**Background**

Our surgical training group teaches bone drilling on a virtual patient. The trainee holds a pen-like handle and must feel the drill's pushes and twists. We need a desktop force-feedback arm with six axes: it reads the position and direction of the pen and drives all six. Below, "wrist centre" is the point about which the pen turns.

**Goals**

- The wrist centre reaches every point of a box 160 mm wide, 120 mm deep and 120 mm high.
- Force at the wrist centre: 1.75 N all day and 7.9 N for moments, throughout that box.
- The pen turns through at least 240° about its own length, 100° in tilt and 240° about the third axis.
- With the motors idle, friction asks no more than 0.06 N to tilt the pen, 70 mm from the wrist centre, and 0.5 N at the grip's surface to twirl it.
- Position is read to 0.05 mm and direction to 0.02°.
- The drives keep up with arm axes moving at 600°/s and pen axes at 500°/s.
- One press cuts power to all motors. The arm must not then fall on the user's hand.
- The pen has a push button, senses that it is held, and is at most 14 mm thick.

**Constraints**

- 60 units a year.
- It stands free on an office desk, indoors and dry, without clamps.
- The base, with its controls and socket but without the cable plug, fits a circle of 210 mm.
- Mass at most 4.5 kg, so that one person can move it.
- One cable comes from our existing supply box: 24 V DC, 15 A, with an RS-485 host link.
- The maker is a small instrument firm with machining, assembly and electronics benches. Suppliers offer sheet metal work, casting, moulding, 3D printing, gear cutting, springs, heat treatment, coating and circuit boards.

# The design

**What the hand asks of the joints**

The user moves this arm and the motors only push back, so friction, play and moving mass matter as much as torque. I take 1.75 N as the continuous case and 7.9 N as the peak, both at the wrist centre.

**Position: three axes driven from the turret**

1. **Links.** A turret carries a 140 mm upper arm and a 167 mm forearm. The elbow stops 30° short of straight, so the reach is √(140² + 167² + 2·140·167·cos 30°) = 297 mm. The box then lies 140 to 260 mm in front of the turret's axis and 68 to 188 mm above the desk.

2. **Elbow motor on the turret.** At the elbow, its 175 g would load the shoulder with 0.175·9.81·0.14 = 0.24 Nm. Instead it drives two 15 mm cranks and a rod inside the upper arm. This parallelogram also separates the levers: the shoulder motor feels 140 mm and the elbow motor 167 mm.

3. **Rope, not teeth.** Gear play of 0.35° would be 1.8 mm at 297 mm. Direct drive would need 1.75·0.297 = 0.52 Nm from the motor itself. I use a 42 mNm coreless motor with a 6.3 mm capstan and a 0.36 mm tungsten rope. The turret's drum is 100 mm across and the other two are 88 mm, for ratios of 15.1 and 13.3.

| Axis | Needed at 1.75 N | Continuous | Needed at 7.9 N | Peak |
|---|---|---|---|---|
| Turret | 0.52 Nm | 0.62 | 2.35 | 2.51 |
| Shoulder | 0.25 + 0.09 weight = 0.34 | 0.55 | 1.20 | 2.21 |
| Elbow | 0.29 + 0.15 weight and spring = 0.44 | 0.55 | 1.47 | 2.21 |

At peak the rope pulls 0.170/0.00333 = 51 N. With 27 N of pretension that is 78 N, against 200 N breaking load.

4. **Springs for balance.** Weights alone would add mass for the hand to move. A torsion spring of 0.58 Nm/rad works against the upper arm's 0.71 Nm × sine of its lean, and a second of 0.064 Nm/rad carries the forearm. Small steel weights on the drums trim the rest. In the box, up to about 0.1 Nm should remain on the shoulder and 0.15 Nm on the elbow, to be tested.

**A wrist that turns freely**

5. **Ratio.** Reading 0.02° on one axis takes 18,000 counts a turn, so a 1,024-line encoder (4,096 counts) needs at least 4.4:1. The twirling limit sets the top: (0.5 N·5.75 mm − 0.6 mNm in bearings)·0.95/0.25 mNm of motor friction = 8.6:1. I choose 12 teeth on 66, or 5.5:1. A gearhead bringing the total to 35:1 would cost 0.25·35/0.95 + 0.6 = 9.8 mNm, or 1.7 N at the grip's surface.

6. **Teeth here, not rope.** A 20 mm drum at 5.5:1 leaves a 3.6 mm capstan. The arm's rope would bend round 10 of its diameters there, against 17.5 on the arm. The wheel, 20.4 mm over its tips at module 0.3, fits a housing 24 mm wide. Twelve teeth leave 0.8 mm of rim over the motor's shaft.

7. **Where the motors sit.** The roll motor lies behind the elbow and helps to balance the forearm. The tilt motor sits 44 mm from the elbow and works the wrist through a 21 mm crank and thin rod. On the wrist, its 34 g would add 0.034·9.81·0.123 = 0.041 Nm. The pen's motor lies in the wrist beside the pen's axis.

8. **One-sided yoke.** The wrist hangs on two 5 × 13 × 4 bearings on one side. A fork would put a second arm beside the hand.

**Structure and materials**

9. **Turret bearings.** Two 15 × 28 × 7 bearings, 13 mm between centres, carry 7.9·0.297 = 2.35 Nm from the hand and 0.96 Nm from the arm's weight: 3.3 Nm of tilt, or 250 N each. Their hollow spindle takes the cables.

10. **Materials.** Housings, drums and milled plates are 6061; the base plates are mild steel. Yoke, elbow cranks and capstans are 7075. Shafts, wheels and pinions are 42CrMo4, with the gears hardened to 48 HRC. The transfer rod is stainless, for stiffness in compression.

11. **No rubbing seals or brakes.** Their drag would reach the hand, and the room is dry.

**Power and wiring**

12. Six drives at peak take 3·3.6 + 3·0.6 = 12.6 A. The green button switches the supply of all motors. Three boards in the base hold the bridges, fuses, brake relays and host link. The three wrist cables unplug under a lid on the upper arm, so the forearm comes off without opening the turret.

**Making sixty a year**

- Moulds and casting tools don't suit this number.
- Turned: base shell, tower, spindle, capstans, shafts, posts and pen barrel. The turret drum is turned, then milled.
- Milled: arm drums, side plates, arm and forearm housings, cranks, transfer rod, yoke and wrist box. Pockets take cutter radii, and some second sides are finished in soft jaws.
- Laser cut: base plates, lids, counterweights and the button plate, which is then rolled.
- Sintered in PA12: two turret covers and the elbow cap, which have curved 2 mm and 1.2 mm walls.
- Hobbed: wheels and pinions, on their bores.
- Sawn: forearm tube, thin rod and brass grip electrode. Springs are coiled.
- Bought: motors with encoders, bearings, ropes, tension springs, sensors, relays, connectors and screws.

**Assembly and service**

1. Build the tower, boards and turret motor on the chassis plate.
2. Build the upper arm, with the transfer rod inside, and set it between the side plates on the turret drum.
3. Fit springs, drums and ropes. The elbow drum is turned to wind its spring before it is pinned.
4. Lower the turret into the tower, preload the bearings with the nut and string the turret's rope.
5. Plug in the cables; fit the base shell, feet and covers.
6. Cable the forearm, wrist and pen on the bench. Slide the forearm into the elbow, clamp its crank and plug it in.
7. Fit neck lid and elbow cap, then calibrate.

**Check against the brief**

- Box 160 × 120 × 120 mm: met by the link geometry. Its far upper corner lies √(272² + 80²) = 284 mm from the shoulder, within the reach of 297 mm, and its nearest point 140 mm, where the folded elbow allows 132 mm. The far lower corner leans the upper arm 69°, of 72°.
- 1.75 N all day: not shown yet. The motor ratings cover it, as tabled, but these motors sit inside the turret covers and the base shell. How hot their windings get there must be worked out and tested, and vents added if it is too much.
- 7.9 N throughout the box: to be tested. The drives give it, but on a plate no wider than its shell the free base would tip at 6 N far out and high up. So the bottom plate is 209 mm across, with eight rubber feet 98 mm from its centre, and the base tips about a line 98·cos 22.5° = 90.5 mm out. The box's far upper corner, 272 mm out and 188 mm up, has a lever of √((272 − 90.5)² + 188²) = 261 mm about that line. Less the arm's 0.96 Nm, the base stands (3.8·9.81·0.0905 − 0.96)/0.261 = 9.2 N there. A push straight through its middle slides it only if the feet's friction coefficient is below 0.22. A sideways push at that corner also twists it, with 7.9·0.272 = 2.15 Nm against 3.8·9.81·0.098 = 3.65 Nm times the coefficient. That takes 0.59 for the twist alone and somewhat more with the push, which rubber on a dry desk may not always give, so the grip is to be tested too; if it slips, the base needs ballast, within the 4.5 kg, or feet that hold better. The controller must cap force at 7.9 N.
- Pen range: met, 270°, 120° and 270°.
- Friction: calculated at 0.04 N for tilt and 0.36 N for twirl; to be tested, with the motor's friction confirmed by its supplier.
- Reading of position: met in resolution. The turret, the coarsest arm axis, gives 2π·297/61,700 = 0.03 mm, and all three together stay under 0.05 mm; what the ropes stretch under load is to be tested. The motors' encoders don't see it, so 0.05 mm under load isn't shown: the stretch must be worked out too, and corrected in the reading or measured at the joints if it is too large.
- Reading of direction: missed. The encoders resolve 360/22,528 = 0.016°, but they sit on the motors, before gears with about 0.35° of play. The roll shaft, wrist pivot and pen shaft must each get a contactless encoder of at least 100,000 counts a turn, or 0.0036°, so that all axes together stay under 0.02°; their room and cable cores have to be worked out.
- Speed: to be tested. The arm motors induce about 7.4 V at 600°/s and the pen's under 2 V at 500°/s, of 24 V.
- Power cut: met, as one press of the green button opens the 24 V rail that feeds all six drives. Not falling: to be tested. The forearm should settle about 36° below level, but up to about 0.1 Nm is left on the upper arm, which may lean slowly, and the wrist sinks until it hangs or meets a stop. So each motor has a relay that shorts its windings when the power goes, which brakes it without drag in use; how fast the arm still sinks is to be tested.
- Pen: met, 11.5 mm thick and 12.2 mm over its button, with grip sensor.
- Base: met, 209 mm across its bottom plate, with the socket inside that circle.
- Mass: estimated at 3.8 kg with the pieces added up, of which the bottom plate's rim outside the shell is 0.14 kg; within 4.5 kg, to be weighed.
- Supply: met, 12.8 A with the logic, over three 5 A poles each way; two more poles carry the host link.
- Sixty a year: met, without moulds or casting tools.

Trade-offs that I accept:

- Wrist torque is only 0.047 Nm continuous and 0.115 Nm peak, or 1.6 N across the pen, 70 mm from the wrist centre. That is the price of free turning. The brief gives no figure for the drill's twists, so the training group must still be asked whether this is enough.
- The wrist gears have about 0.35° of play. I accept it for the feel only; the reading stays open until the shaft encoders are in.
- Peak current held on all three arm axes would overheat the bridges, so it is for moments only. Each bridge needs a thermal cut-off, not in the model yet, that counts its motor's heat too, which at peak is (170/42)² = 16 times the continuous.
- With the forearm hanging, the wrist meets the base before the shoulder's stop.

**A wrist that misreads**

The three shaft encoders aren't in the model below yet. They hold up its release, as the brief's reading of direction hangs on them.

design.py (build123d, millimetres) builds the pieces and their assembly, and ends with product, the parts list, where each made piece names the folder of its shop programs. Its other words: bodies: what moves as one, the first standing still; joins: how the copies of a body hold; joints: a tree, each at 0 in the pose drawn; stops: copies that meet at the end of a range; loops: pins that close a linkage; couples: gears, screws, belts and cables; springs: their two ends; cables: drawn only; order: each copy with the way it comes from, and how far; show: about six seconds of the product at work; yearly: how many are made in a year; spec: the ratings, loads, sizes and flows of such a product; drives: what moves each axis; tools: tool points with their payload. Part 1 of 4:

FILE: design.py
"""Six-axis desktop force-feedback arm: three capstan drives for force, three geared drives for torque."""

import functools
import math

from build123d import *


# Axes and links
SHOULDER_Z, UPPER_ARM, FOREARM, FOREARM_X = 108, 140, 167, -6
BASE_TURN, DROP, ROLL, PITCH = 25, 38, 35, -4
TURRET_SWING, SHOULDER_SWING, ELBOW_SWING, ROLL_SWING, PITCH_SWING = 120, 100, 100, 270, 120
SHOULDER_MID, ELBOW_MID, ROLL_MID = 22, -48, 90 - ROLL

# Fits and threads
LEAD, PRESS, SLIP, BOND = 0.3, 0.03, 0.04, 0.06
PIN_PRESS, SEAT, JOURNAL, CLOSE = 0.02, 0.01, 0.01, 0.02  # under size: dowel holes, M7 bearing seats, g6 journals; over size: hub bores, bonded seats
PITCH_OF = {1.6: 0.35, 2: 0.4, 2.5: 0.45, 3: 0.5, 4: 0.7}
CLEAR = {1.6: 1.8, 2: 2.4, 2.5: 2.9, 3: 3.4, 4: 4.5}
SOCKET_AF = {1.6: 1.5, 2: 1.5, 2.5: 2, 3: 2.5, 4: 3}
FLAT, CENTRE_D = 0.4, 2  # depth of the flats under set screws; mouth of a centre hole
SQUEEZE, SLOT_ROOM = 0.02, 0.04  # what each forearm half presses its plates by; room on each side of a plate in its slot
LINER_WALL, BUSH_WALL, PUSH = 0.25, 0.4, 0.04  # cable liners and bushes; the fit of bushes and spring pins

# Ball bearings: bore, outside, width, outside of the inner ring
B6902, B688, B618_4 = (15, 28, 7, 19.2), (8, 16, 5, 10.6), (4, 9, 2.5, 5.2)
OPEN_688, B695, MR106, MR74 = (8, 16, 4, 10.6), (5, 13, 4, 7.6), (6, 10, 3, 7.4), (4, 7, 2.5, 5.2)
# At elbow and yoke the outer rings of a pair stand further apart than the clamped inner ones, by what that pair gauges under 20 N.
PRELOAD, ELBOW_SHIM = 0.1, 2

# Base
BASE_D, BASE_TOP, BASE_ROUND, FOOT_H, BOTTOM_T = 170, 71, 12, 2, 1.5
BASE_WALL, BASE_MOUTH, CHASSIS_T, SHELL_THREAD, M3_DEPTH = 5, 134, 4, 7.5, 7
BOTTOM_D, FEET, FOOT_R = 209, 8, 98  # wider than the shell, so that the free base stands the peak force far out and high up
SHELL_Z = FOOT_H + BOTTOM_T
FLOOR_Z = SHELL_Z + CHASSIS_T
BUTTON_Z, BUTTON_HOLE, LABEL = 23, 12, (30, 26, 0.8)
SOCKET_Z, SOCKET_HOLE, SOCKET_ANGLE = 22, 16, 62  # M16 panel socket
TOWER_D, TOWER_TOP, TOWER_PILOT, TOWER_BORE, TOWER_SCREW_R = 44, 43, 30, 25, 18
SLEEVE_H, DECK_T, DECK_PILOT, SHELF_Z, SHELF_T = 6, 4, 1, 50, 3
UPPER_BEARING_Z = TOWER_TOP - DECK_PILOT - B6902[2]
LOWER_BEARING_Z = UPPER_BEARING_Z - SLEEVE_H - B6902[2]
SPINDLE_BORE, SPINDLE_THREAD, SPINDLE_FLANGE, SPINDLE_SCREW_R, NUT_H, NUT_SLOT = 10, 14, (32, 5), 12, 4, (3, 1.2)
SPINDLE_END, SPINDLE_TOP = LOWER_BEARING_Z - NUT_H - 0.5, 55
WINDOW_Z, WINDOW_D = 12.5, 9  # cable way out of the tower

# Boards
BOARD, BOARD_HOLES, BOARD_X = (74, 42, 1.6), (66, 34), 47
WRIST_BOARD_Y, WRIST_BOARD_HOLES, SHORT_POST, LONG_POST, STUD = -45, 40, 6, 20, 3.5
PH, VH, VH_HOLE = (2, 4.5, 8), (3.96, 8.5, 16.5), 1.7  # JST plugs: pitch, depth, mated height
PLUGS = {  # each pin-out has a plug of its own, which fits no other socket
    "Inlet plug": (VH, 6), "Arm bus plug": (VH, 7), "Wrist bus plug": (PH, 6), "Harness plug": (PH, 8), "Wrist plug": (PH, 7), "Sensor plug": (PH, 3), "Button plug": (PH, 2)}
AXIS_SOCKETS = [(x, 16, 0) for x in (-19, 0, 19)]  # x, y, turn
RELAY, RELAY_SPOTS = (10, 6, 5.7), [(x, 6) for x, _, _ in AXIS_SOCKETS]  # one beside each motor's plug
RELAYS_ON = {"Drive board": (1, 2, 3), "Wrist board": (4, 5, 6)}
SOCKETS = {
    "Drive board": {"Harness plug": AXIS_SOCKETS, "Arm bus plug": [(14, -15.3, 0)]},
    "Wrist board": {"Wrist plug": AXIS_SOCKETS, "Wrist bus plug": [(-8, -16, 0)]},
    "Interface board": {"Inlet plug": [(16, -15.3, 0)], "Arm bus plug": [(14, 15.3, 0)], "Wrist bus plug": [(-12, 16, 0)],
                        "Sensor plug": [(x, -16, 0) for x in (-24, -14, -4)], "Button plug": [(-33, 4, 90)]}}

# Capstan drives
MOTOR_D, MOTOR_L, ENCODER_D, ENCODER_L, MOTOR_PILOT, MOTOR_PCD, MOTOR_SHAFT, MOTOR_SHAFT_L = 32, 42, 24, 4, 12, 20, 5, 14
CAPSTAN_D, CAPSTAN_BARREL, CAPSTAN_COLLAR, CAPSTAN_FLANGE, COLLAR_GAP, COLLAR_L = 6.3, 9.5, 11, (7.2, 0.8), 1.2, 2.6
ROPE, ROPE_GAP, ROPE_WRAPS, ROPE_LANE = 0.36, 0.85, 4, 3.2  # the lane, like the sills, is measured from the drum's web
TURRET_DRUM_D, TURRET_DRUM_Z, TURRET_WEB, RIM_H, RIM_T = 100, SPINDLE_TOP - 1, 4, 9.5, 2.5
REBATE_D, REBATE_H = 96, 0.6  # under the turret drum's rim, where it passes over the capstan's collar
ARM_DRUM_D, ARM_WEB, RIB_TOP, HUB_D, HUB_L = 88, (6.5, 9), 12, 18, 17
DRUM_PIN, DRUM_PIN_ANGLE, DRUM_PIN_Z = 3, 105, 13.5
TURRET_CENTRES = (TURRET_DRUM_D + CAPSTAN_D) / 2 + ROPE_GAP
ARM_CENTRES = (ARM_DRUM_D + CAPSTAN_D) / 2 + ROPE_GAP
MOTOR_ANGLE = -36
POST_R, POST_D, POST_IN, CLUTCH_D, SPRING_Z, NOTCH_W = 37, 3, 2.5, 5, 2.1, 4
ANCHOR_AT, CLUTCH_AT, EYE_AT, HOOK_AT, NOTCHES = -20, -2, 16, 52, (-30, 10)  # degrees from the rope's gap
NOTCH_SILLS = (4.5, 1.5)  # they hold the rope's ends on either side of its lane, both between the capstan's collar and flange
TURRET_GAP = Pos(0, 0, TURRET_WEB) * Rot(0, 0, 255)
ARM_GAP = Pos(0, 0, ARM_WEB[0]) * Rot(0, 0, 158) * Rot(180, 0, 0)  # on the side of the web that faces the motor
TURRET_STOP_R, ARM_STOP_R, STOP_PIN, ELBOW_PIN, LEG_PIN = 43, 37, 5, 3, 3
TURRET_FLAG_R, ARM_FLAG_R, FLAG_ANGLE, FORK_ANGLES, FORK_EAR, SMALL_PIN = 33, 36, 300, (180, 0), 7.5, 2.5
WEIGHT_R, WEIGHT_CHORD, WEIGHT_T, WEIGHT_SCREWS = 38, 11, 8, [(24, 14), (24, -14)]
DRUM_TURNS = (270, DROP)  # each weight opposes its link

# Balance springs, of stress-relieved EN 10270-1 DH: wire, pitch, degrees of winding (left-handed if negative), degrees of preload as drawn
SHOULDER_COIL = (2, 2.25, -825, 2)  # 0.58 N m a radian, both ways from upright, against 0.71 N m x sine of the arm's lean
ELBOW_COIL = (1.3, 1.6, 1335, 180)  # 0.064 N m a radian against 0.245 N m x cosine; it carries the forearm 36 degrees below level
COIL_R, COIL_LEG, COIL_LIFT, COIL_PINS = 18, 24, 0.2, (9, 15, 21)

# Turret
TURRET_D, TURRET_FOOT, TURRET_CORNER, TURRET_CROWN, TURRET_ROUND = 140, 72, (64.5, 153), 163, 28
SADDLE_W, SADDLE_LIP, SADDLE_SLOPE, SADDLE_FLOOR, SADDLE_ROUND = 36, (69, 82), 35, 100, 5
FACET, FACET_LEAN, FACET_RUNOUT, FACET_TOE, FACET_ROUND = (57.5, 105), 3, 38, 6, 6
COVER_WALL, SEAM, ARM_WINDOW, ARM_WINDOW_LAND_Z = 2, 0.3, (34.6, 76), 111
COVER_BOSS_H, COVER_BOSS_FLANK = 28, [(32, 55), (56, 38)]
PLATE_X, PLATE_T, PLATE_FOOT, PLATE_EAR, PLATE_TOP = 23.5, 6, 26, (58, -42, -15), (10, 13)
PLATE_HIP, PLATE_WINDOW = (41, 3), (-8, 8, -38, -14)
PLATE_SCREW_Y, PLATE_DOWEL_Y, COVER_SCREW_Z = 19, 8, (78, 88)
PLATE_MID = PLATE_X + PLATE_T / 2
DRUM_X = PLATE_X + PLATE_T + 1
TURRET_FLOOR = TURRET_DRUM_Z + TURRET_WEB

# Upper arm: x backward, y up the arm, z along the shoulder axis
ARM_LEFT, ARM_RIGHT, LID_T, ARM_FRONT, ARM_BACK, ARM_TOP, ARM_ROUND = -16, 14.5, 2, 4, 30, 87, 3
ARM_HUB_R, ARM_WALL, ARM_KNEE, ARM_SEAT, HUB_BOSS_R, ARM_WAY = 23, 2, 35, 67, 13, (7, 8)
CONNECTOR, CONNECTOR_X, CONNECTOR_YS, CONNECTOR_Z, LID_SPLIT = (4, 13), 9.3, (49.5, 54, 58.5), -6, 43
FLANGE_D, FLANGE_SCREW_R, STUB_FLANGE_T, SHOULDER_D = 30, 11.5, 3, 10.4
STUB_BOSS, STUB_SEAT, STUB_RELIEF, STUB_ROOM = 15, 6, 11, 0.5  # round the bearing seat; its floor from the flange's face; the relief in it; room beside the rings
ELBOW_D, NECK_LEFT, NECK_FLOOR, NECK_WAY, CAP_H, CAP_ROUND = 45, 6.5, 10.5, 8.5, 12.5, 10
ELBOW_WALL, CAP_WALL, ELBOW_BOSS_R, ELBOW_BEARING_Z, ELBOW_STOP, STOP_GROOVE = 1.5, 1.2, 9.3, 9.5, (18, -75), 2.4
CRANK_R, CRANK_HUB_R, CRANK_TIP_R, CRANK_BEVEL, CRANK_T, CRANK_BOSS, CRANK_SHIM = 15, 6.5, 3.5, 0.8, 5, 8.5, 0.5
ROD_Z, ROD_EYE, ROD_W, ROD_T, EYE_T = 11, 10.8, 4.4, 3, 2 * B618_4[2]  # each eye holds two bearings, and stands out toward its crank
CLAMP_EARS, CLAMP_SLIT, CLAMP_SCREW_X = (10, 10), 1.5, -7.3
KEY, KEY_SEAT, KEY_WAY, KEY_Z = (2, 4), 1.2, 1, 2.2  # DIN 6885 key: side and length, depth in shaft and hub, height over the shim
ARM_LID_SCREWS, UPPER_LID_SCREWS = [(-19, 0), (27, 38)], [(27, 58), (26.5, 80)]
NECK_LID_SCREWS = [(6.25, 92), (6.25, 112)]
NECK_SCREWS, NECK_DOWELS = [(11, 72), (17.5, 82)], [(18.5, 72), (10, 82)]
CAP_SCREW_R, CAP_SCREW_ANGLES = 17.5, (125, 205)
STUB_PILOT = (B688[1], -ARM_LEFT - 1 - CRANK_SHIM - B688[2])  # its end is the shoulder of the hub bearing
ELBOW_TOP = ARM_RIGHT + LID_T
ELBOW_STACK = ELBOW_BEARING_Z + 2 * OPEN_688[2] + ELBOW_SHIM
ELBOW_BOSS_TOP, ELBOW_CRANK_Z = ELBOW_STACK + PRELOAD, ELBOW_STACK + CRANK_SHIM + CRANK_T

# Geared wrist drives: each coreless motor has no gearhead and works through one spur stage, so that the hand turns it freely.
# z = 0 is the motor's face, and the motor lies toward +x
GEARMOTOR_D, GEARMOTOR_L, GEAR_ENCODER_L, GEARMOTOR_PILOT, GEARMOTOR_PCD, GEARMOTOR_SHAFT = 16, 35, 3, 6.5, 10, 2
MODULE, PINION_TEETH, WHEEL_TEETH, BACKLASH = 0.3, 12, 66, 0.03
PINION_SHIFT, PINION_TIP = 0.5, 4.4  # profile shift in modules; the tips are turned down to keep a land
PINION_SEAT, PINION_FLAT = 1.5, 0.2  # the stepped end of the motor's shaft, and the depth of its flat
GEAR_CENTRES = MODULE * ((PINION_TEETH + WHEEL_TEETH) / 2 + PINION_SHIFT)
GEAR_PLATE_T, GEAR_PLATE_W, GEAR_PLATE_TOP, GEAR_PLATE_HOLES, GEAR_PLATE_SCREWS = 4, 20.9, 20.9, (18.6, 8.2), (8, 8.9)
WHEEL_L, WHEEL_FACE, WHEEL_HUB, WHEEL_SCREW_Z, PINION_L, RING_D = 7.5, (0.5, 4), 11, 5.8, 4, 7.4
WHEEL_ROOM = 8  # between the bearings; a wave spring fills what the wheel leaves, and preloads them
WRIST_SHAFT, WRIST_BORE, WRIST_STOP_R = 6, 3.5, 7.5
SHAFT_SOCKET, PINION_HOLE, PINION_BORE = WRIST_SHAFT + CLOSE, PINION_SEAT - 2 * PINION_FLAT, PINION_SEAT + CLOSE

# Forearm housing: x along the elbow axis, y up, z along the forearm
HOUSING_W, BARREL_R, BOX_TOP, BOX_BOTTOM, BOX_BACK, BOX_FRONT, WEB_FOOT = 24, 20.5, 23.5, 1, -57, 4.5, (-16, -13)
KEEL_CHAMFER, RELIEF_D = 5, 3.2
VENT, VENT_Z, KEYHOLE_D, PINHOLE_D, FLANK_VENT = (4, 2.5), -33, 3.4, 1.5, (15, -20)
SPOT_FACE_D, SPOT_FACE_Z = 4, 11.4  # in the mouth of each keyhole, so that its drill starts square
ROLL_MOTOR_Z, NOSE_Z, NOSE_PLATE, ELBOW_FLANGE_T, ELBOW_BORE, ELBOW_PILOT = -10, 13, 14, 2, 4.5, 1.4
HOUSING_SCREWS = [(19, -53.5), (6, -53.5), (-12.2, 12.4)]  # y, z
FLANGE_ANGLES = (55, 125, 270)

# Pitch unit and yoke: y along the pitch axis, z along the forearm
PITCH_Z, LEVER_R, PITCH_MOTOR_ANGLE = 52, 21, 40
PITCH_R, PITCH_OVAL, LOBE_R, PITCH_BOTTOM, PITCH_TOP, LOBE_TOP, COVER_TOP = 13, 3, 8.2, -6.5, 8.5, 11, 16
LOBE_CENTRE, CAN_COLLAR_R, CAN_COLLAR_TOP, OIL_HOLE = 12.6, 10, 1.5, (6.5, 4.5)
TAIL, TAIL_W, TAIL_SOCKET, TAIL_SCREWS = -29, 10, 14, (-25.5, -19.5)
SNOUT, SNOUT_W, SNOUT_SOCKET = 21, 13, 9
PITCH_SCREWS = [(-7.5, 10.5), (-7.5, -10.5), (7.5, 10.5), (10, 6.6)]  # x, z
PITCH_DOWELS, PITCH_DOWEL_DEPTH, COVER_BOSS_D = [(-3.2, 12.9), (-3.2, -12.9)], 3.2, 16
CAN_D, CAN_WALL, CAN_FLOOR, CAN_END, CAN_SEAT = 18.6, 0.5, 1.5, -41, -3.5
CAN_CENTRE = GEAR_CENTRES - 0.7  # off the motor's axis, to leave a way for its cable
LOOP_HOLE, LOOP_D, TAIL_WAY_END, LINER_END, LEAD_HOLE = (-2.2, -7), 4, -6, -12, 3
PITCH_CRANK_Y, PITCH_CRANK_T, PITCH_CRANK_W, SHAFT_NOSE, PITCH_PIN, SHIM = 16.3, 4, 8.5, 5, 2, 0.8
LINK_Y = PITCH_CRANK_Y + PITCH_CRANK_T + SHIM
LINK_D, LINK_WALL, END_EYE, END_SHANK, END_L, END_SOCKET, END_EXIT = 5, 0.5, 9.5, 6.6, (5.5, 15), 5, 8
TUBE_D, TUBE_WALL, TUBE_PIN_IN = 10, 1, 5
COLLAR_D, COLLAR_Z, COLLAR_SOCKET, YOKE_W, YOKE_Y, YOKE_KNEE, YOKE_BOSS_D = 13, (-62, -50), 10, 8, (15.5, 19), -46, 15
YOKE_LIP, PIVOT_HEAD, PIVOT_PILOT = 0.6, (11, 1.6), 1
PIVOT_Y = YOKE_Y[0] + YOKE_LIP
PIVOT_TOP = PIVOT_Y + 2 * B695[2]
YOKE_TOP = PIVOT_TOP + PRELOAD
TUBE_L = FOREARM + COLLAR_Z[0] + COLLAR_SOCKET - (PITCH_Z + SNOUT - SNOUT_SOCKET)
TUBE_PINS = (TUBE_PIN_IN, TUBE_L - TUBE_PIN_IN)
LINK_L = FOREARM - PITCH_Z - 2 * (END_L[1] - END_SOCKET)

# Wrist: x along the pen, y along the pitch axis
WRIST_W, WRIST_H, WRIST_BACK, WRIST_FRONT, CAP_FACE, CAP_NOSE, CAP_NOSE_D = 24, 22.5, -37, 12.5, 15, 19, 23
WRIST_WALL, PEN_MOTOR_X, SHELL_END, SHELL_SCREWS, WRIST_ENTRY, WRIST_WAY = 1.5, 3, 5, (-34.5, 6), (-28, -2.5), 7
PEN_MOTOR_BORE = GEARMOTOR_D + 0.3
LEVER_T, LEVER_SCREWS = 3, [(-8, -3), (-13.5, -3)]

# Pen: z along it, from the face of its motor
PEN_START, PEN_END, PEN_D, PEN_GRIP_D, PEN_SWELL = 16.5, 97, 10.5, 11.5, (38, 45)
PEN_BORE, PEN_SHAFT_END, PEN_SCREWS, PEN_BED, CORE_END = 9, 26, (19.5, 23.5), (29, 1.2), 56
CORE_D, KNURL_D, KNURL_END, PEN_WAY, PEN_PLUG, PEN_SCREW_HOLE = PEN_BORE - 0.1, PEN_BORE + 0.08, 28, 2.2, 12, 2.1
CORE_SOCKET, ELECTRODE_SEAT, ELECTRODE_WALL, ELECTRODE_L = (SHAFT_NOSE + 0.05, PEN_SHAFT_END + 0.5), PEN_BORE - 0.1, 0.2, 28.8
ELECTRODE_Z = PEN_END - PEN_PLUG - ELECTRODE_L
PEN_BOARD, PEN_BOARD_Z, PEN_BOARD_SCREWS = (40, 8, 1), 50, (-17, -11)
PEN_SWITCH_X, PEN_CONTACT_X, PEN_PADS_X, PEN_BUTTON_D, BUTTON_LIP = 3, 17, 11, 4, (5, 2)
PEN_SWITCH, PEN_SWITCH_H, STEM_D, BUTTON_TRAVEL = (4.2, 2.8, 1.4), 1.9, 1.5, 0.25  # a KMR2 tact switch

UP, DOWN, EAST, WEST, NORTH, SOUTH = (0, 0, 1), (0, 0, -1), (1, 0, 0), (-1, 0, 0), (0, 1, 0), (0, -1, 0)
ON_FLOOR = (Align.CENTER, Align.CENTER, Align.MIN)
CUT = Mode.SUBTRACT


# Features that many pieces share


def polar(r, angle):
    return r * math.cos(math.radians(angle)), r * math.sin(math.radians(angle))


def ring_of(r, count, start=0):
    return [polar(r, start + k * 360 / count) for k in range(count)]


def level(z):
    return Plane.XY.offset(z)


def across(y):
    """A sketch plane at y whose own axes are x and z; it faces -y."""
    return Plane.XZ.offset(-y)


def half_section(*corners):
    """The section of a turned piece about z. Corners are (diameter, z) or (diameter, z, chamfer)."""
    spots, points = [Vector(c[0] / 2, c[1]) for c in corners], []
    for k, (corner, spot) in enumerate(zip(corners, spots)):
        sides = (spots[k - 1], spots[(k + 1) % len(spots)])
        points += [spot + (side - spot).normalized() * corner[2] for side in sides] if len(corner) > 2 else [spot]
    with BuildSketch(Plane.XZ) as section:
        outline(*[(p.X, p.Y) for p in points])
    return section.sketch


def outline(*points):
    """A polygon through the points, whichever way round they run."""
    area = sum(a[0] * b[1] - a[1] * b[0] for a, b in zip(points, points[1:] + points[:1]))
    return Polygon(*(points if area > 0 else points[::-1]), align=None)


def span(x0, x1, y0, y1, radius=0, mode=Mode.ADD):
    with Locations(((x0 + x1) / 2, (y0 + y1) / 2)):
        if radius:
            RectangleRounded(abs(x1 - x0), abs(y1 - y0), radius, mode=mode)
        else:
            Rectangle(abs(x1 - x0), abs(y1 - y0), mode=mode)


def discs(d, *spots, mode=Mode.ADD):
    with Locations(*spots):
        Circle(d / 2, mode=mode)


def web_between(a, ra, b, rb):
    """Two discs and what lies between their common tangents."""
    way = math.degrees(math.atan2(b[1] - a[1], b[0] - a[0]))
    spread = math.degrees(math.acos((ra - rb) / math.dist(a, b)))
    on = lambda centre, r, angle: Vector(centre) + Vector(polar(r, way + angle))
    with BuildLine() as rim:
        ThreePointArc(on(a, ra, spread), on(a, ra, 180), on(a, ra, -spread))
        Line(on(a, ra, -spread), on(b, rb, -spread))
        ThreePointArc(on(b, rb, -spread), on(b, rb, 0), on(b, rb, spread))
        Line(on(b, rb, spread), on(a, ra, spread))
    make_face(rim.edges())


def corners_near(sketch, *spots):
    return [sketch.vertices().sort_by_distance((*spot, 0))[0] for spot in spots]


def stop_slot(r, middle, swing, pin):
    """The arc in which a stop pin swings; the pin meets its ends."""
    play = 0.2
    swing -= 2 * math.degrees(play / r)
    SlotArc(Edge.make_circle(r, start_angle=middle - swing / 2, end_angle=middle + swing / 2), pin + 2 * play)


def hollow(at, along, *corners):
    tool = revolve(half_section((0, 0), *corners, (0, corners[-1][1])), Axis.Z, mode=Mode.PRIVATE)
    add(Plane(at, z_dir=along).location * tool, mode=CUT)


def bore(at, along, d, depth, lead=0):
    hollow(at, along, *([(d + 2 * lead, 0), (d, lead)] if lead else [(d, 0)]), (d, depth))


def tapped(at, along, m, depth):
    """A blind thread, drilled two pitches deeper."""
    core, bottom = m - PITCH_OF[m], depth + 2 * PITCH_OF[m]
    hollow(at, along, (m, 0), (m, depth), (core, depth), (core, bottom))


def countersunk(at, along, m, depth):
    """Clearance for an ISO 10642 screw."""
    hollow(at, along, (2.24 * m, 0), (CLEAR[m], (2.24 * m - CLEAR[m]) / 2), (CLEAR[m], depth))


def centre_hole(z):
    return (CENTRE_D, z), (0, z - CENTRE_D / 2 / math.tan(math.radians(30)))


def flat_on(d, z0, z1, angle=270, depth=FLAT):
    """A flat for a set screw, on the side of a shaft that looks toward the angle."""
    with Locations(Rot(0, 0, angle) * Pos(d / 2 - depth, 0, z0)):
        Box(d, d, z1 - z0, align=(Align.MIN, Align.CENTER, Align.MIN), mode=CUT)


def cross_hole(d, through, z, angle):
    """A hole for a spring pin, right across a shaft or hub."""
    bore((*polar(through, angle), z), (*polar(-1, angle), 0), d, 2 * through)


def key_place(z, angle):
    """The floor of a key's seat in an 8 mm shaft; its x runs along the shaft."""
    return Plane((*polar(B688[0] / 2 - KEY_SEAT, angle), z), UP, (*polar(1, angle), 0))


def key_seat(z, angle):
    with BuildSketch(key_place(z, angle)) as seat:
        SlotOverall(KEY[1], KEY[0])
    extrude(seat.sketch, KEY[0], mode=CUT)


def sleeve(inside, outside, length, lead=0):
    edge = (lead,) if lead else ()
    with BuildPart() as part:
        revolve(half_section((inside, 0), (outside, 0, *edge), (outside, length, *edge), (inside, length)), Axis.Z)
    return part.part


def involute(teeth, shift):
    """A 20 degree spur outline with a tooth on +x; the blank sets the tips."""
    pitch_r, middle_r, pressure = MODULE * teeth / 2, MODULE * (teeth / 2 + shift), math.radians(20)
    base_r, root_r, tip_r = pitch_r * math.cos(pressure), middle_r - 1.25 * MODULE, middle_r + 1.05 * MODULE
    thickness = MODULE * (math.pi / 2 + 2 * shift * math.tan(pressure)) - BACKLASH
    unrolled = lambda r: math.tan(math.acos(base_r / r)) - math.acos(base_r / r)
    half = lambda r: math.degrees(thickness / (2 * pitch_r) + unrolled(pitch_r) - unrolled(max(r, base_r)))
    start_r = max(base_r, root_r)
    with BuildSketch() as wheel:
        with BuildLine():
            for k in range(teeth):
                on = lambda r, side, tooth=k: polar(r, tooth * 360 / teeth + side * half(r))
                for side in (-1, 1):
                    ThreePointArc(on(start_r, side), on(middle_r, side), on(tip_r, side))
                    if start_r > root_r:
                        Line(on(root_r, side), on(start_r, side))
                Line(on(tip_r, -1), on(tip_r, 1))
                Line(on(root_r, 1), on(root_r, -1, k + 1))
        make_face()
    return wheel.sketch


def with_teeth(blank, teeth, low, high, shift=0):
    rim = involute(teeth, shift)
    with BuildPart() as gear:
        add(blank)
        with BuildSketch(level(low)):
            Circle(MODULE * teeth)
            add(rim, mode=CUT)
        extrude(amount=high - low, mode=CUT)
    return gear.part


def rope_fittings(d, gap):
    """Three post holes in a drum's web, and the two notches with rounded horns by which the rope leaves its rim."""
    side, horn_r = Plane(gap), (d - RIM_T) / 2
    half = math.degrees((NOTCH_W + RIM_T) / 2 / horn_r)
    for angle in (ANCHOR_AT, CLUTCH_AT, HOOK_AT):
        bore(side.from_local_coords(polar(POST_R, angle)), -side.z_dir, POST_D - PIN_PRESS, TURRET_WEB, LEAD)
    for angle, sill in zip(NOTCHES, NOTCH_SILLS):
        with BuildSketch(side.offset(sill)) as notch:
            outline(*[polar(horn_r + i * RIM_T, angle + j * half) for i, j in ((-1, -1), (1, -1), (1, 1), (-1, 1))])
            discs(RIM_T + 0.1, polar(horn_r, angle - half), polar(horn_r, angle + half), mode=CUT)
        extrude(notch.sketch, RIM_H, mode=CUT)


MOTOR_HOLES = ring_of(MOTOR_PCD / 2, 2, 90)
GEARMOTOR_HOLES = ring_of(GEARMOTOR_PCD / 2, 3, -60)[:2]  # the third lies under the wheel

# Base

SHELL_SCREW_SPOTS = ring_of((BASE_D - BASE_WALL) / 2, 6)
CHASSIS_SCREW_SPOTS = ring_of(68, 2, 110) + ring_of(74, 2)
TOWER_SCREW_SPOTS = ring_of(TOWER_SCREW_R, 3, 90)
SPINDLE_SCREW_SPOTS = ring_of(SPINDLE_SCREW_R, 4, 45)
BOARD_SPOTS = [(i * BOARD_HOLES[0] / 2, j * BOARD_HOLES[1] / 2) for i in (-1, 1) for j in (-1, 1)]
WRIST_BOARD_SPOTS = [(i * apart / 2, j * BOARD_HOLES[1] / 2) for i in (-1, 1) for j, apart in ((-1, WRIST_BOARD_HOLES), (1, BOARD_HOLES[0]))]
CHASSIS_TAPS = CHASSIS_SCREW_SPOTS + [(side * BOARD_X + y, x) for side in (-1, 1) for x, y in BOARD_SPOTS] + [(x, WRIST_BOARD_Y - y) for x, y in WRIST_BOARD_SPOTS]


def make_base_shell():
    r = BASE_D / 2
    with BuildPart() as shell:
        with BuildSketch(Plane.XZ) as wall:
            under = BASE_TOP - BASE_WALL
            outline((r - BASE_WALL, SHELL_Z), (r, SHELL_Z), (r, BASE_TOP), (BASE_MOUTH / 2, BASE_TOP), (BASE_MOUTH / 2, under), (r - BASE_WALL, under))
            fillet(corners_near(wall, (r - BASE_WALL, under)), BASE_ROUND - BASE_WALL)
            fillet(corners_near(wall, (r, BASE_TOP)), BASE_ROUND)
            chamfer(wall.vertices().group_by(Axis.Y)[0], 0.5)
        revolve(axis=Axis.Z)
        bore((0, -r, BUTTON_Z), NORTH, BUTTON_HOLE + 0.2, 2 * BASE_WALL)
        bore((*polar(r, SOCKET_ANGLE), SOCKET_Z), (*polar(-1, SOCKET_ANGLE), 0), SOCKET_HOLE + 0.2, 2 * BASE_WALL)
        for spot in SHELL_SCREW_SPOTS:
            tapped((*spot, SHELL_Z), UP, 2.5, SHELL_THREAD)
    return shell.part


def make_bottom_plate():
    with BuildPart() as plate:
        with BuildSketch():
            Circle(BOTTOM_D / 2)
            discs(CLEAR[2.5], *SHELL_SCREW_SPOTS, mode=CUT)
            discs(CLEAR[3], *CHASSIS_SCREW_SPOTS, mode=CUT)
        extrude(amount=BOTTOM_T)
    return plate.part


def make_chassis_plate():
    with BuildPart() as plate:
        with BuildSketch():
            Circle(BASE_D / 2 - BASE_WALL - 0.25)
            Circle(TOWER_PILOT / 2 + 0.15, mode=CUT)
            discs(MOTOR_D + 10, (0, TURRET_CENTRES), mode=CUT)
            discs(3, *CHASSIS_TAPS, mode=CUT)
        extrude(amount=CHASSIS_T)
        for spot in TOWER_SCREW_SPOTS:
            countersunk((*spot, 0), UP, 3, CHASSIS_T)
    return plate.part


def make_button_plate():
    width, height, t = LABEL
    angle = math.degrees(width / (BASE_D / 2 + t / 2))
    with BuildPart() as plate:
        with BuildSketch(Plane.XZ.rotated((0, 0, -90 - angle / 2))):
            span(BASE_D / 2, BASE_D / 2 + t, -height / 2, height / 2)
        revolve(axis=Axis.Z, revolution_arc=angle)
        bore((0, -BASE_D / 2 - t, 0), NORTH, BUTTON_HOLE + 0.4, 3)
    return plate.part


def make_tower():
    with BuildPart() as tower:
        revolve(half_section(
            (TOWER_BORE, FLOOR_Z - 2), (TOWER_PILOT, FLOOR_Z - 2, 0.5), (TOWER_PILOT, FLOOR_Z), (TOWER_D, FLOOR_Z), (TOWER_D, TOWER_TOP, 0.5),
            (B6902[1] + CLOSE, TOWER_TOP, 0.5), (B6902[1] + CLOSE, LOWER_BEARING_Z), (TOWER_BORE, LOWER_BEARING_Z)), Axis.Z)
        for spot in TOWER_SCREW_SPOTS:
            tapped((*spot, FLOOR_Z), UP, 3, M3_DEPTH)
            tapped((*spot, TOWER_TOP), DOWN, 3, M3_DEPTH)
        bore((0, -TOWER_D / 2, WINDOW_Z), NORTH, WINDOW_D, TOWER_D / 2)
    return tower.part


def make_tower_sleeve():
    return sleeve(TOWER_BORE - 1, B6902[1] - 0.1, SLEEVE_H, LEAD)


def make_motor_deck():
    top = TOWER_TOP + DECK_T
    with BuildPart() as deck:
        with BuildSketch(level(TOWER_TOP)) as plan:
            web_between((0, 0), TOWER_D / 2 + 1, (0, TURRET_CENTRES), MOTOR_D / 2)
            span(-6, 6, -TURRET_FLAG_R - 12, 0, 3)
            fillet(corners_near(plan, (-6, -TOWER_D / 2), (6, -TOWER_D / 2)), 6)
        extrude(amount=SHELF_Z + SHELF_T - TOWER_TOP)
        riser = TURRET_CENTRES - MOTOR_D / 2 - 1
        with BuildSketch(Plane.YZ):
            span(-BASE_D / 2, riser - 6, top, BASE_TOP)
            span(riser, BASE_D / 2, 0, SHELF_Z)
        extrude(amount=TOWER_D, both=True, mode=CUT)
        revolve(half_section((0, TOWER_TOP), (0, TOWER_TOP - DECK_PILOT), (B6902[1] - 0.1, TOWER_TOP - DECK_PILOT), (B6902[1] - 0.1, TOWER_TOP)), Axis.Z)
        bore((0, 0, top), DOWN, TOWER_BORE - 1, DECK_T + DECK_PILOT)
        for spot in TOWER_SCREW_SPOTS:
            countersunk((*spot, top), DOWN, 3, DECK_T)
        bore((0, TURRET_STOP_R, SHELF_Z), UP, STOP_PIN - PRESS, SHELF_T, LEAD)
        bore((0, -TURRET_FLAG_R - FORK_EAR, top), DOWN, 2, DECK_T)
        bore((0, TURRET_CENTRES, SHELF_Z), UP, MOTOR_PILOT, SHELF_T, LEAD)
        for side in (-1, 1):
            countersunk((side * MOTOR_PCD / 2, TURRET_CENTRES, SHELF_Z + SHELF_T), DOWN, 2.5, SHELF_T)
    return deck.part


def make_spindle():
    flange_d, flange_t = SPINDLE_FLANGE
    top, seat, end = SPINDLE_TOP, UPPER_BEARING_Z + B6902[2], SPINDLE_END
    with BuildPart() as spindle:
        revolve(half_section(
            (SPINDLE_BORE, end, LEAD), (SPINDLE_THREAD, end, 0.7), (SPINDLE_THREAD, LOWER_BEARING_Z + 2.5), (B6902[0], LOWER_BEARING_Z + 2.5, LEAD),
            (B6902[0], seat), (18.5, seat), (18.5, top - flange_t), (flange_d - SLIP, top - flange_t), (flange_d - SLIP, top, LEAD), (SPINDLE_BORE, top, 1)), Axis.Z)
        for spot in SPINDLE_SCREW_SPOTS:
            bore((*spot, top), DOWN, 3, flange_t)
    return spindle.part


def make_spindle_nut():  # M14 x 1
    with BuildPart() as nut:
        revolve(half_section((SPINDLE_THREAD, 0), (22, 0), (22, NUT_H - 1), (18.5, NUT_H - 1), (18.5, NUT_H), (SPINDLE_THREAD, NUT_H)), Axis.Z)
        Box(24, *NUT_SLOT, align=ON_FLOOR, mode=CUT)  # for a two-pronged driver
    return nut.part


# Turret

PLATE_SCREW_SPOTS = [(i * PLATE_MID, j * PLATE_SCREW_Y) for i in (-1, 1) for j in (-1, 1)]
PLATE_DOWEL_SPOTS = [(i * PLATE_MID, i * PLATE_DOWEL_Y) for i in (-1, 1)]
ARM_MOTOR_AT = polar(ARM_CENTRES, MOTOR_ANGLE)
ARM_STOP_AT = polar(ARM_STOP_R, 270 - SHOULDER_MID)


def leg_pins(coil, i, j, turn=0):
    """Pins outside, inside and outside a spring's leg, which lies toward i in x and j in y before its turn; a spring that works one way needs the last two."""
    pins = [Vector(i * (COIL_R + (-1) ** k * (coil[0] + LEG_PIN) / 2), j * along).rotate(Axis.Z, turn % 360) for k, along in enumerate(COIL_PINS)]
    return [(pin.X, pin.Y) for pin in pins]


PLATE_PINS = [leg_pins(SHOULDER_COIL, -1, -1), leg_pins(ELBOW_COIL, 1, -1)[1:]]
DRUM_PINS = [leg_pins(SHOULDER_COIL, -1, 1, SHOULDER_COIL[2] - DRUM_TURNS[0]), leg_pins(ELBOW_COIL, 1, 1, ELBOW_COIL[2] - DRUM_TURNS[1])[1:]]


def make_turret_drum():
    inside = TURRET_DRUM_D - 2 * RIM_T
    with BuildPart() as drum:
        revolve(half_section(
            (14, 1), (SPINDLE_FLANGE[0], 1), (SPINDLE_FLANGE[0], 0, LEAD), (REBATE_D, 0), (REBATE_D, REBATE_H), (TURRET_DRUM_D, REBATE_H, LEAD),
            (TURRET_DRUM_D, RIM_H, LEAD), (inside, RIM_H, LEAD), (inside, TURRET_WEB), (14, TURRET_WEB, 1)), Axis.Z)
        with BuildSketch():
            stop_slot(TURRET_STOP_R, 90, TURRET_SWING, STOP_PIN)
        extrude(amount=TURRET_WEB, mode=CUT)
        for spot in SPINDLE_SCREW_SPOTS:
            bore((*spot, 0), UP, CLEAR[3], TURRET_WEB)
        for spot in PLATE_SCREW_SPOTS:
            countersunk((*spot, 0), UP, 3, TURRET_WEB)
        for spot in PLATE_DOWEL_SPOTS:
            bore((*spot, TURRET_WEB), DOWN, 3 - PIN_PRESS, TURRET_WEB, LEAD)
        bore((0, -TURRET_FLAG_R, 0), UP, SMALL_PIN - PIN_PRESS, TURRET_WEB, LEAD)
        rope_fittings(TURRET_DRUM_D, TURRET_GAP)
    return drum.part


def make_side_plate():
    foot, (ear, ear_low, ear_high) = TURRET_FLOOR - SHOULDER_Z, PLATE_EAR
    right = [(PLATE_FOOT, foot), (PLATE_FOOT, ear_low), (ear, ear_low), (ear, ear_high), PLATE_HIP, PLATE_TOP]
    with BuildPart() as plate:
        with BuildSketch() as plan:
            outline(*right, *[(-x, y) for x, y in right[::-1]])
            fillet(corners_near(plan, *[(side * x, y) for side in (-1, 1) for x, y in (right[1], PLATE_TOP)]), 6)
            span(*PLATE_WINDOW, 6, CUT)
        extrude(amount=PLATE_T)
        bore((0, 0, 0), UP, B688[1] - SEAT, B688[2], LEAD)
        bore((0, 0, 0), UP, B688[1] - 2, PLATE_T)
        bore((*ARM_MOTOR_AT, 0), UP, MOTOR_PILOT, PLATE_T, LEAD)
        bore((*ARM_STOP_AT, PLATE_T), DOWN, STOP_PIN - PRESS, PLATE_T, LEAD)
        for spot in PLATE_PINS[0] + PLATE_PINS[1]:
            bore((*spot, PLATE_T), DOWN, LEG_PIN - PIN_PRESS, PLATE_T, LEAD)
        for angle in FORK_ANGLES:
            bore((*polar(ARM_FLAG_R - FORK_EAR, angle), 0), UP, 2, PLATE_T)
        bore((PLATE_DOWEL_Y, foot, PLATE_T / 2), NORTH, 3 + SLIP, 5, LEAD)
        for side in (-1, 1):
            countersunk((ARM_MOTOR_AT[0], ARM_MOTOR_AT[1] + side * MOTOR_PCD / 2, PLATE_T), DOWN, 2.5, PLATE_T)
            tapped((side * PLATE_SCREW_Y, foot, PLATE_T / 2), NORTH, 3, 7)
            for z in COVER_SCREW_Z:
                tapped((side * ear, z - SHOULDER_Z, PLATE_T / 2), (-side, 0, 0), 3, 7)
    return plate.part


def make_arm_drum():
    low, high = ARM_WEB
    inside = ARM_DRUM_D - 2 * RIM_T
    with BuildPart() as drum:
        revolve(half_section(
            (0, 0), (HUB_D, 0), (HUB_D, low), (inside, low), (inside, 0), (ARM_DRUM_D, 0), (ARM_DRUM_D, RIM_H),
            (inside, RIM_H), (inside, high), (0, high)), Axis.Z)
        with BuildSketch(level(high)) as ribs:
            Circle(HUB_D / 2)
            with PolarLocations(15, 5, 84, 240):
                SlotOverall(30, 2)
            fillet([v for v in ribs.vertices() if v.X < HUB_D / 4 and abs(math.hypot(v.X, v.Y) - HUB_D / 2) < 0.01], 2.5)
        extrude(amount=RIB_TOP - high)
        with BuildSketch(level(RIB_TOP)):
            Circle(HUB_D / 2)
        extrude(amount=HUB_L - RIB_TOP)
        with BuildSketch(level(low)):
            stop_slot(ARM_STOP_R, 0, SHOULDER_SWING, STOP_PIN)
        extrude(amount=high - low, mode=CUT)
        bore((0, 0, 0), UP, B688[0] + CLOSE, HUB_L, LEAD)
        cross_hole(DRUM_PIN, HUB_D, DRUM_PIN_Z, DRUM_PIN_ANGLE)
        for spot in WEIGHT_SCREWS:
            countersunk((*spot, low), UP, 3, high - low)
        for spot in DRUM_PINS[0] + DRUM_PINS[1]:
            bore((*spot, low), UP, LEG_PIN - PIN_PRESS, high - low, LEAD)
        bore((*polar(ARM_FLAG_R, FLAG_ANGLE), low), UP, SMALL_PIN - PIN_PRESS, high - low, LEAD)
        rope_fittings(ARM_DRUM_D, ARM_GAP)
    return drum.part


def make_counterweight():
    with BuildPart() as weight:
        with BuildSketch() as plan:
            Circle(WEIGHT_R)
            span(-WEIGHT_R - 1, WEIGHT_CHORD, -WEIGHT_R - 1, WEIGHT_R + 1, mode=CUT)
            fillet(plan.vertices().group_by(Axis.X)[0], 3)
            discs(3, *WEIGHT_SCREWS, mode=CUT)
        extrude(amount=WEIGHT_T)
    return weight.part


def make_capstan_blank():
    hole, flange_d, end = MOTOR_SHAFT + CLOSE, CAPSTAN_FLANGE[0], COLLAR_L + CAPSTAN_BARREL + CAPSTAN_FLANGE[1]
    with BuildPart() as blank:
        revolve(half_section((hole, 0, 0.2), (CAPSTAN_COLLAR, 0), (CAPSTAN_COLLAR, COLLAR_L), (flange_d, COLLAR_L), (flange_d, end), (hole, end)), Axis.Z)
    return blank.part


def make_capstan():  # a plain barrel between collar and flange, without a helical groove
    blank = make_capstan_blank()
    with BuildPart() as capstan:
        add(blank)
        with BuildSketch(level(COLLAR_L)):
            Circle(CAPSTAN_COLLAR / 2)
            Circle(CAPSTAN_D / 2, mode=CUT)
        extrude(amount=CAPSTAN_BARREL, mode=CUT)
        bore((0, -CAPSTAN_COLLAR / 2, COLLAR_L / 2), NORTH, 1.6, CAPSTAN_COLLAR / 2)
    return capstan.part


def make_rope_post():
    with BuildPart() as post:
        revolve(half_section((0, -POST_IN), (POST_D + 0.01, -POST_IN, LEAD), (POST_D + 0.01, 3.2), (5, 3.2), (5, 4), (0, 4)), Axis.Z)
    return post.part


def make_clutch_post():
    with BuildPart() as post:
        revolve(half_section((0, -POST_IN), (POST_D + 0.01, -POST_IN, LEAD), (POST_D + 0.01, 0), (CLUTCH_D, 0), (CLUTCH_D, 3.2), (7, 3.2), (7, 4), (0, 4)), Axis.Z)
    return post.part


def on_coil(coil, share):
    """The point so far along a balance spring's coils, which start just over the side plate."""
    wire, pitch, wound, _ = coil
    return Vector(*polar(math.copysign(COIL_R, wound), share * wound), COIL_LIFT + wire / 2 + share * pitch * abs(wound) / 360)


def leg_tips(coil):
    return on_coil(coil, 0) - Vector(0, COIL_LEG), on_coil(coil, 1) + Vector(polar(COIL_LEG, 90 + coil[2]))


def torsion_spring(coil):
    arcs, tips = math.ceil(abs(coil[2]) / 45), leg_tips(coil)
    with BuildPart() as spring:
        with BuildLine() as wire:
            Line(tips[0], on_coil(coil, 0))
            for k in range(arcs):
                ThreePointArc(*[on_coil(coil, (k + part) / arcs) for part in (0, 0.5, 1)])
            Line(on_coil(coil, 1), tips[1])
        with BuildSketch(Plane(tips[0], z_dir=NORTH)):
            Circle(coil[0] / 2)
        sweep(path=wire.wire())
    return spring.part


def make_balance_spring():  # lowering the upper arm tightens it
    return torsion_spring(SHOULDER_COIL)


def make_elbow_spring():  # lowering the forearm tightens it
    return torsion_spring(ELBOW_COIL)


def turret_form(inset):
    """The turret's outside, or the room at that depth under it: a dome with a flat oval on its right and a saddle across it."""
    with BuildPart() as form:
        with BuildSketch(Plane.XZ) as dome:
            corner = (TURRET_CORNER[0] - inset, TURRET_CORNER[1] - inset)
            outline((0, TURRET_FOOT - inset), (TURRET_D / 2 - inset, TURRET_FOOT - inset), corner, (0, TURRET_CROWN - inset))
            fillet(corners_near(dome, corner), TURRET_ROUND - inset)
        revolve(dome.sketch.rotate(Axis.Z, 180), Axis.Z)
        with BuildSketch(Plane.XZ.rotated((0, 0, -FACET_TOE))) as facet:
            with BuildLine():
                waist = Vector(FACET[0] - inset, FACET[1])
                side = Line(waist + Vector(polar(70, 90 + FACET_LEAN)), waist)
                runout = JernArc(waist, side % 1, FACET_RUNOUT + inset, 70)
                Polyline(runout @ 1, ((runout @ 1).X, (side @ 0).Y), side @ 0)
            make_face()
        extrude(facet.sketch, amount=TURRET_D, both=True, mode=CUT)
        fillet(sharp_edges(form.part), FACET_ROUND - inset)
        r = SADDLE_W / 2
        floors = [((0, 0, SADDLE_FLOOR), 0)] + [((0, side * SADDLE_LIP[0], SADDLE_LIP[1]), -side * SADDLE_SLOPE) for side in (-1, 1)]
        for origin, slope in floors:
            with BuildSketch(Plane(Pos(origin) * Rot(90 + slope, 0, 0))) as trough:
                discs(SADDLE_W + 2 * inset, (0, r))
                span(-r - inset, r + inset, r, TURRET_D)
            extrude(trough.sketch, amount=TURRET_D, both=True, mode=CUT)
        fillet([e for e in sharp_edges(form.part) if e.center().Z > SADDLE_FLOOR + 30 or abs(e.center().Y) > 55], SADDLE_ROUND - inset)
    return form.part


def sharp_edges(solid):
    """The creases of the turret's form above its foot."""
    faces = {}
    for face in solid.faces():
        for edge in face.edges():
            faces.setdefault(edge, []).append(face)
    return [e for e, pair in faces.items() if len(pair) == 2 and e.center().Z > TURRET_FOOT + 1 and pair[0].normal_at(e @ 0.5).get_angle(pair[1].normal_at(e @ 0.5)) > 5]

@functools.cache
def make_right_cover():
    outside, ear = turret_form(0), PLATE_EAR[0]
    with BuildPart() as room:
        add(turret_form(COVER_WALL))
        with BuildSketch(level(TURRET_FOOT + 1)):  # a screw boss behind the side plate, which runs out gently into the wall
            outline((PLATE_MID - 6, TURRET_D / 2), (PLATE_MID - 6, ear), (DRUM_X, ear), *COVER_BOSS_FLANK, (TURRET_D / 2, TURRET_D / 2))
        extrude(amount=COVER_BOSS_H, mode=CUT)
        with BuildSketch(level(TURRET_FOOT + 1)):  # a fork over the side plate's front
            span(PLATE_MID - 5.5, PLATE_MID + 5.5, -ear + 2.5, -TURRET_D / 2)
            span(PLATE_X - SEAM, PLATE_X + PLATE_T + SEAM, -ear - SEAM, 0, mode=CUT)
        extrude(amount=24, mode=CUT)
    with BuildPart() as cover:
        add(outside)
        add(room.part, mode=CUT)
        split(bisect_by=Plane.YZ.offset(SEAM / 2))
        Box(*ARM_WINDOW, TURRET_CROWN, align=ON_FLOOR, mode=CUT)
        Box(SADDLE_W + 2 * COVER_WALL, ARM_WINDOW[1], ARM_WINDOW_LAND_Z, align=ON_FLOOR, mode=CUT)  # the wall beside the window ends in a flat land
        with BuildSketch(Plane.YZ):  # way for the shoulder shafts
            discs(FLANGE_D + 3, (0, SHOULDER_Z))
        extrude(amount=PLATE_X, mode=CUT)
        for z in COVER_SCREW_Z:
            hollow((PLATE_MID, ear, z), NORTH, (CLEAR[3], 0), (CLEAR[3], 3), (6.4, 3), (6.4, 15))
    return cover.part


def make_left_cover():
    right = make_right_cover()
    with BuildPart() as cover:
        mirror(right, Plane.YZ)
    return cover.part


# Upper arm

STUB_SCREW_SPOTS = ring_of(FLANGE_SCREW_R, 4, 45)
FLANGE_SCREW_SPOTS = [polar(FLANGE_SCREW_R + 0.5, angle) for angle in FLANGE_ANGLES]
CAP_SCREW_SPOTS = [polar(CAP_SCREW_R, angle) for angle in CAP_SCREW_ANGLES]
ELBOW_STOP_MID = 180 + DROP + ELBOW_STOP[1] + ELBOW_MID
FLANK_X = FOREARM_X + HOUSING_W / 2
TRANSFER_KEY, ELBOW_KEY = (KEY_Z, -ELBOW_MID), (ELBOW_CRANK_Z - CRANK_T + KEY_Z - FLANK_X, 270 - DROP - ELBOW_MID)


def arm_plan(inset, top):
    """The upper arm from the side: it bows backward to let the pitch motor swing past."""
    with BuildSketch() as plan:
        web_between((0, 0), ARM_HUB_R - inset, (ARM_BACK - 8, ARM_KNEE), 8 - inset)
        span(ARM_FRONT + inset, ARM_BACK - inset, ARM_KNEE, top)
        span(ARM_FRONT + inset, ARM_BACK / 2, 0, ARM_KNEE)
        fillet(corners_near(plan, (ARM_FRONT + inset, ARM_HUB_R + 5)), 8 + inset)
        fillet(corners_near(plan, (ARM_BACK, top)), 5 - inset)
    return plan.sketch


def make_upper_arm():
    floor = ARM_LEFT + ARM_WALL
    with BuildPart() as arm:
        extrude(level(ARM_LEFT) * arm_plan(0, ARM_TOP), ARM_RIGHT - ARM_LEFT)
        fillet(arm.edges().group_by(Axis.Z)[0], ARM_ROUND)
        with BuildSketch(level(-CRANK_SHIM)) as pocket:  # room for the crank and the transfer rod
            add(arm_plan(ARM_WALL, ARM_SEAT))
            span(-ARM_HUB_R + 8, ARM_BACK - 6, -ARM_HUB_R, ARM_TOP, mode=Mode.INTERSECT)
            fillet(pocket.vertices().group_by(Axis.Y)[-1] + pocket.vertices().group_by(Axis.X)[0], 5.5)
        extrude(amount=ARM_RIGHT + CRANK_SHIM, mode=CUT)
        with BuildSketch():  # room for the wrist's connectors
            span(ARM_FRONT + ARM_WALL, ARM_BACK - 6, HUB_BOSS_R, ARM_SEAT, 5.5)
        extrude(amount=floor, mode=CUT)
        bore((0, 0, -CRANK_SHIM), DOWN, B688[1] - SEAT, -ARM_LEFT, LEAD)  # one bore lines up the hub bearing and the stub's pilot
        bore((0, 0, ARM_LEFT), UP, FLANGE_D + 0.5, 1)
        bore((0, -ARM_HUB_R, ARM_WAY[1]), NORTH, ARM_WAY[0], 2 * ARM_WALL)  # cable way
        with BuildSketch(level(NECK_LEFT)) as seat:
            span(ARM_FRONT + ARM_WALL, ELBOW_D / 2, ARM_SEAT - 6, ARM_TOP)
        extrude(seat.sketch, ARM_RIGHT, mode=CUT)
        for spot in STUB_SCREW_SPOTS:
            tapped((*spot, ARM_LEFT + 1), UP, 2.5, 6)
        for spot in ARM_LID_SCREWS + UPPER_LID_SCREWS:
            tapped((*spot, ARM_RIGHT), DOWN, 2, 5)
        for spot in NECK_SCREWS:
            tapped((*spot, NECK_LEFT), DOWN, 3, 7)
        for spot in NECK_DOWELS:
            bore((*spot, NECK_LEFT), DOWN, SMALL_PIN - PIN_PRESS, 5.5, LEAD)
    return arm.part


def lid_between(low, high, screws):
    with BuildPart() as lid:
        with BuildSketch():
            add(arm_plan(0, ARM_TOP))
            span(ARM_FRONT, ELBOW_D / 2, ARM_TOP, UPPER_ARM - 10)
            discs(ELBOW_D + 0.4, (0, UPPER_ARM), mode=CUT)
            discs(SHOULDER_D + 1.6, (0, 0), mode=CUT)
            span(-ELBOW_D, ELBOW_D, low, high, mode=Mode.INTERSECT)
        extrude(amount=LID_T)
        for spot in screws:
            countersunk((*spot, LID_T), DOWN, 2, LID_T)
    return lid.part


def make_arm_lid():
    return lid_between(-ELBOW_D, LID_SPLIT, ARM_LID_SCREWS)


def make_neck_lid():  # it comes off with the turret closed, and bares the wrist's connectors
    return lid_between(LID_SPLIT + SEAM, UPPER_ARM, UPPER_LID_SCREWS + NECK_LID_SCREWS)


def make_elbow_housing():
    r = ELBOW_D / 2
    down = lambda spots: [(x, y - UPPER_ARM) for x, y in spots]
    with BuildPart() as housing:
        with BuildSketch(level(NECK_LEFT)):
            Circle(r)
        extrude(amount=ELBOW_TOP - NECK_LEFT)
        with BuildSketch(level(NECK_LEFT)) as neck:
            Circle(r)
            span(ARM_FRONT, r, ARM_TOP - UPPER_ARM, 0)
            fillet(corners_near(neck, (ARM_FRONT, -r)), 5)
        extrude(amount=ARM_RIGHT - NECK_LEFT)
        with BuildSketch(level(NECK_LEFT)):  # the tongue that lies in the upper arm
            span(ARM_FRONT + ARM_WALL + 0.2, r - 0.2, ARM_SEAT - UPPER_ARM, ARM_TOP - UPPER_ARM)
        extrude(amount=NECK_FLOOR - NECK_LEFT)
        with BuildSketch(level(NECK_LEFT)):  # cutter relief beside the tongue
            discs(3.2, *down([(ARM_FRONT + ARM_WALL + 0.2, ARM_TOP - 1.6), (r + 0.6, ARM_TOP - 1.6)]))
        extrude(amount=NECK_FLOOR, mode=CUT)
        with BuildSketch(level(NECK_FLOOR)) as pocket:
            Circle(r - ELBOW_WALL)
            span(NECK_WAY, r - ELBOW_WALL, -UPPER_ARM / 2, 0)
            fillet(corners_near(pocket, (NECK_WAY, -r)), 3)
            with Locations(*[Rot(0, 0, angle) * Pos(CAP_SCREW_R + 3, 0) for angle in CAP_SCREW_ANGLES]):
                SlotCenterToCenter(6, 5, mode=CUT)
            fillet([v for v in pocket.vertices() if v.X < -5 and math.hypot(v.X, v.Y) > r - ELBOW_WALL - 0.01], 2.2)
        extrude(amount=ELBOW_TOP, mode=CUT)
        with BuildSketch(level(NECK_FLOOR)):
            Circle(ELBOW_BOSS_R)
        extrude(amount=ELBOW_BOSS_TOP - NECK_FLOOR)
        bore((0, 0, ELBOW_BOSS_TOP), DOWN, B688[1] + CLOSE, ELBOW_BOSS_TOP - ELBOW_BEARING_Z, LEAD)
        hollow((0, 0, NECK_LEFT), UP, (FLANGE_D + 1, 0), (FLANGE_D + 1, ELBOW_FLANGE_T), (B688[1] - 2, ELBOW_FLANGE_T), (B688[1] - 2, 5))
        with BuildSketch(level(NECK_LEFT)):
            stop_slot(ELBOW_STOP[0], ELBOW_STOP_MID, ELBOW_SWING, ELBOW_PIN)
        extrude(amount=STOP_GROOVE, mode=CUT)
        for spot in CAP_SCREW_SPOTS:
            tapped((*spot, ELBOW_TOP), DOWN, 2, 5)
        for spot in down(NECK_LID_SCREWS):
            tapped((*spot, ARM_RIGHT), DOWN, 2, 5)
        for spot in down(NECK_SCREWS):
            countersunk((*spot, NECK_FLOOR), DOWN, 3, NECK_FLOOR - NECK_LEFT)
        for spot in down(NECK_DOWELS):
            bore((*spot, NECK_LEFT), UP, SMALL_PIN + SLIP, NECK_FLOOR - NECK_LEFT, LEAD)
    return housing.part


def make_elbow_cap():
    with BuildPart() as room:
        Cylinder(ELBOW_D / 2 - CAP_WALL, CAP_H - CAP_WALL, align=ON_FLOOR)
        fillet(room.edges().sort_by(Axis.Z)[-1], CAP_ROUND - CAP_WALL)
        with Locations(*CAP_SCREW_SPOTS):
            Cylinder(4.2, CAP_H, align=ON_FLOOR, mode=CUT)
    with BuildPart() as cap:
        Cylinder(ELBOW_D / 2, CAP_H, align=ON_FLOOR)
        fillet(cap.edges().sort_by(Axis.Z)[-1], CAP_ROUND)
        chamfer(cap.edges().sort_by(Axis.Z)[0], SEAM)
        add(room.part, mode=CUT)
        for spot in CAP_SCREW_SPOTS:
            hollow((*spot, 0), UP, (CLEAR[2], 0), (CLEAR[2], 6), (4.4, 6), (4.4, CAP_H))
    return cap.part


def make_shoulder_stub():  # it holds the transfer shaft's end bearing, well away from the hub bearing
    seat, end = PLATE_X + ARM_LEFT + 1, DRUM_X + HUB_L + ARM_LEFT + 1
    (pilot_d, pilot), hole, mouth = STUB_PILOT, B695[1] - SEAT, STUB_SEAT - B695[2]
    with BuildPart() as stub:
        revolve(half_section(
            (0, STUB_SEAT + STUB_ROOM), (STUB_RELIEF, STUB_SEAT + STUB_ROOM), (STUB_RELIEF, STUB_SEAT), (hole, STUB_SEAT), (hole, mouth),
            (hole + 2 * LEAD, mouth - LEAD), (hole + 2 * LEAD, -pilot), (pilot_d - SLIP, -pilot, LEAD), (pilot_d - SLIP, 0),
            (FLANGE_D, 0), (FLANGE_D, STUB_FLANGE_T), (STUB_BOSS, STUB_FLANGE_T), (STUB_BOSS, seat - STUB_ROOM), (SHOULDER_D, seat - STUB_ROOM),
            (SHOULDER_D, seat), (B688[0] - JOURNAL, seat), (B688[0] - JOURNAL, end, 0.5), *centre_hole(end)), Axis.Z)
        for spot in STUB_SCREW_SPOTS:
            countersunk((*spot, STUB_FLANGE_T), DOWN, 2.5, STUB_FLANGE_T)
        cross_hole(DRUM_PIN, B688[0], end - HUB_L + DRUM_PIN_Z, 270 + DRUM_PIN_ANGLE)
    return stub.part


def make_transfer_shaft():
    start, end = ARM_LEFT + 1 - STUB_SEAT, DRUM_X + HUB_L
    step = start + B695[2] + STUB_ROOM
    with BuildPart() as shaft:
        revolve(half_section(
            (0, start), (B695[0] - JOURNAL, start, LEAD), (B695[0] - JOURNAL, step), (B688[0] - JOURNAL, step, 0.5),
            (B688[0] - JOURNAL, end, 0.5), *centre_hole(end)), Axis.Z)
        key_seat(*TRANSFER_KEY)
        cross_hole(DRUM_PIN, B688[0], DRUM_X + DRUM_PIN_Z, DROP + DRUM_PIN_ANGLE)
    return shaft.part


def make_transfer_spacer():
    return sleeve(B688[0] + 0.2, SHOULDER_D, PLATE_X - CRANK_T)


def make_elbow_spacer():  # it parts the outer rings, and is faced to suit their pair; the crank is pressed home on the inner ones as it is clamped
    return sleeve(OPEN_688[1] - 2.5, OPEN_688[1] - 0.1, ELBOW_SHIM + PRELOAD)
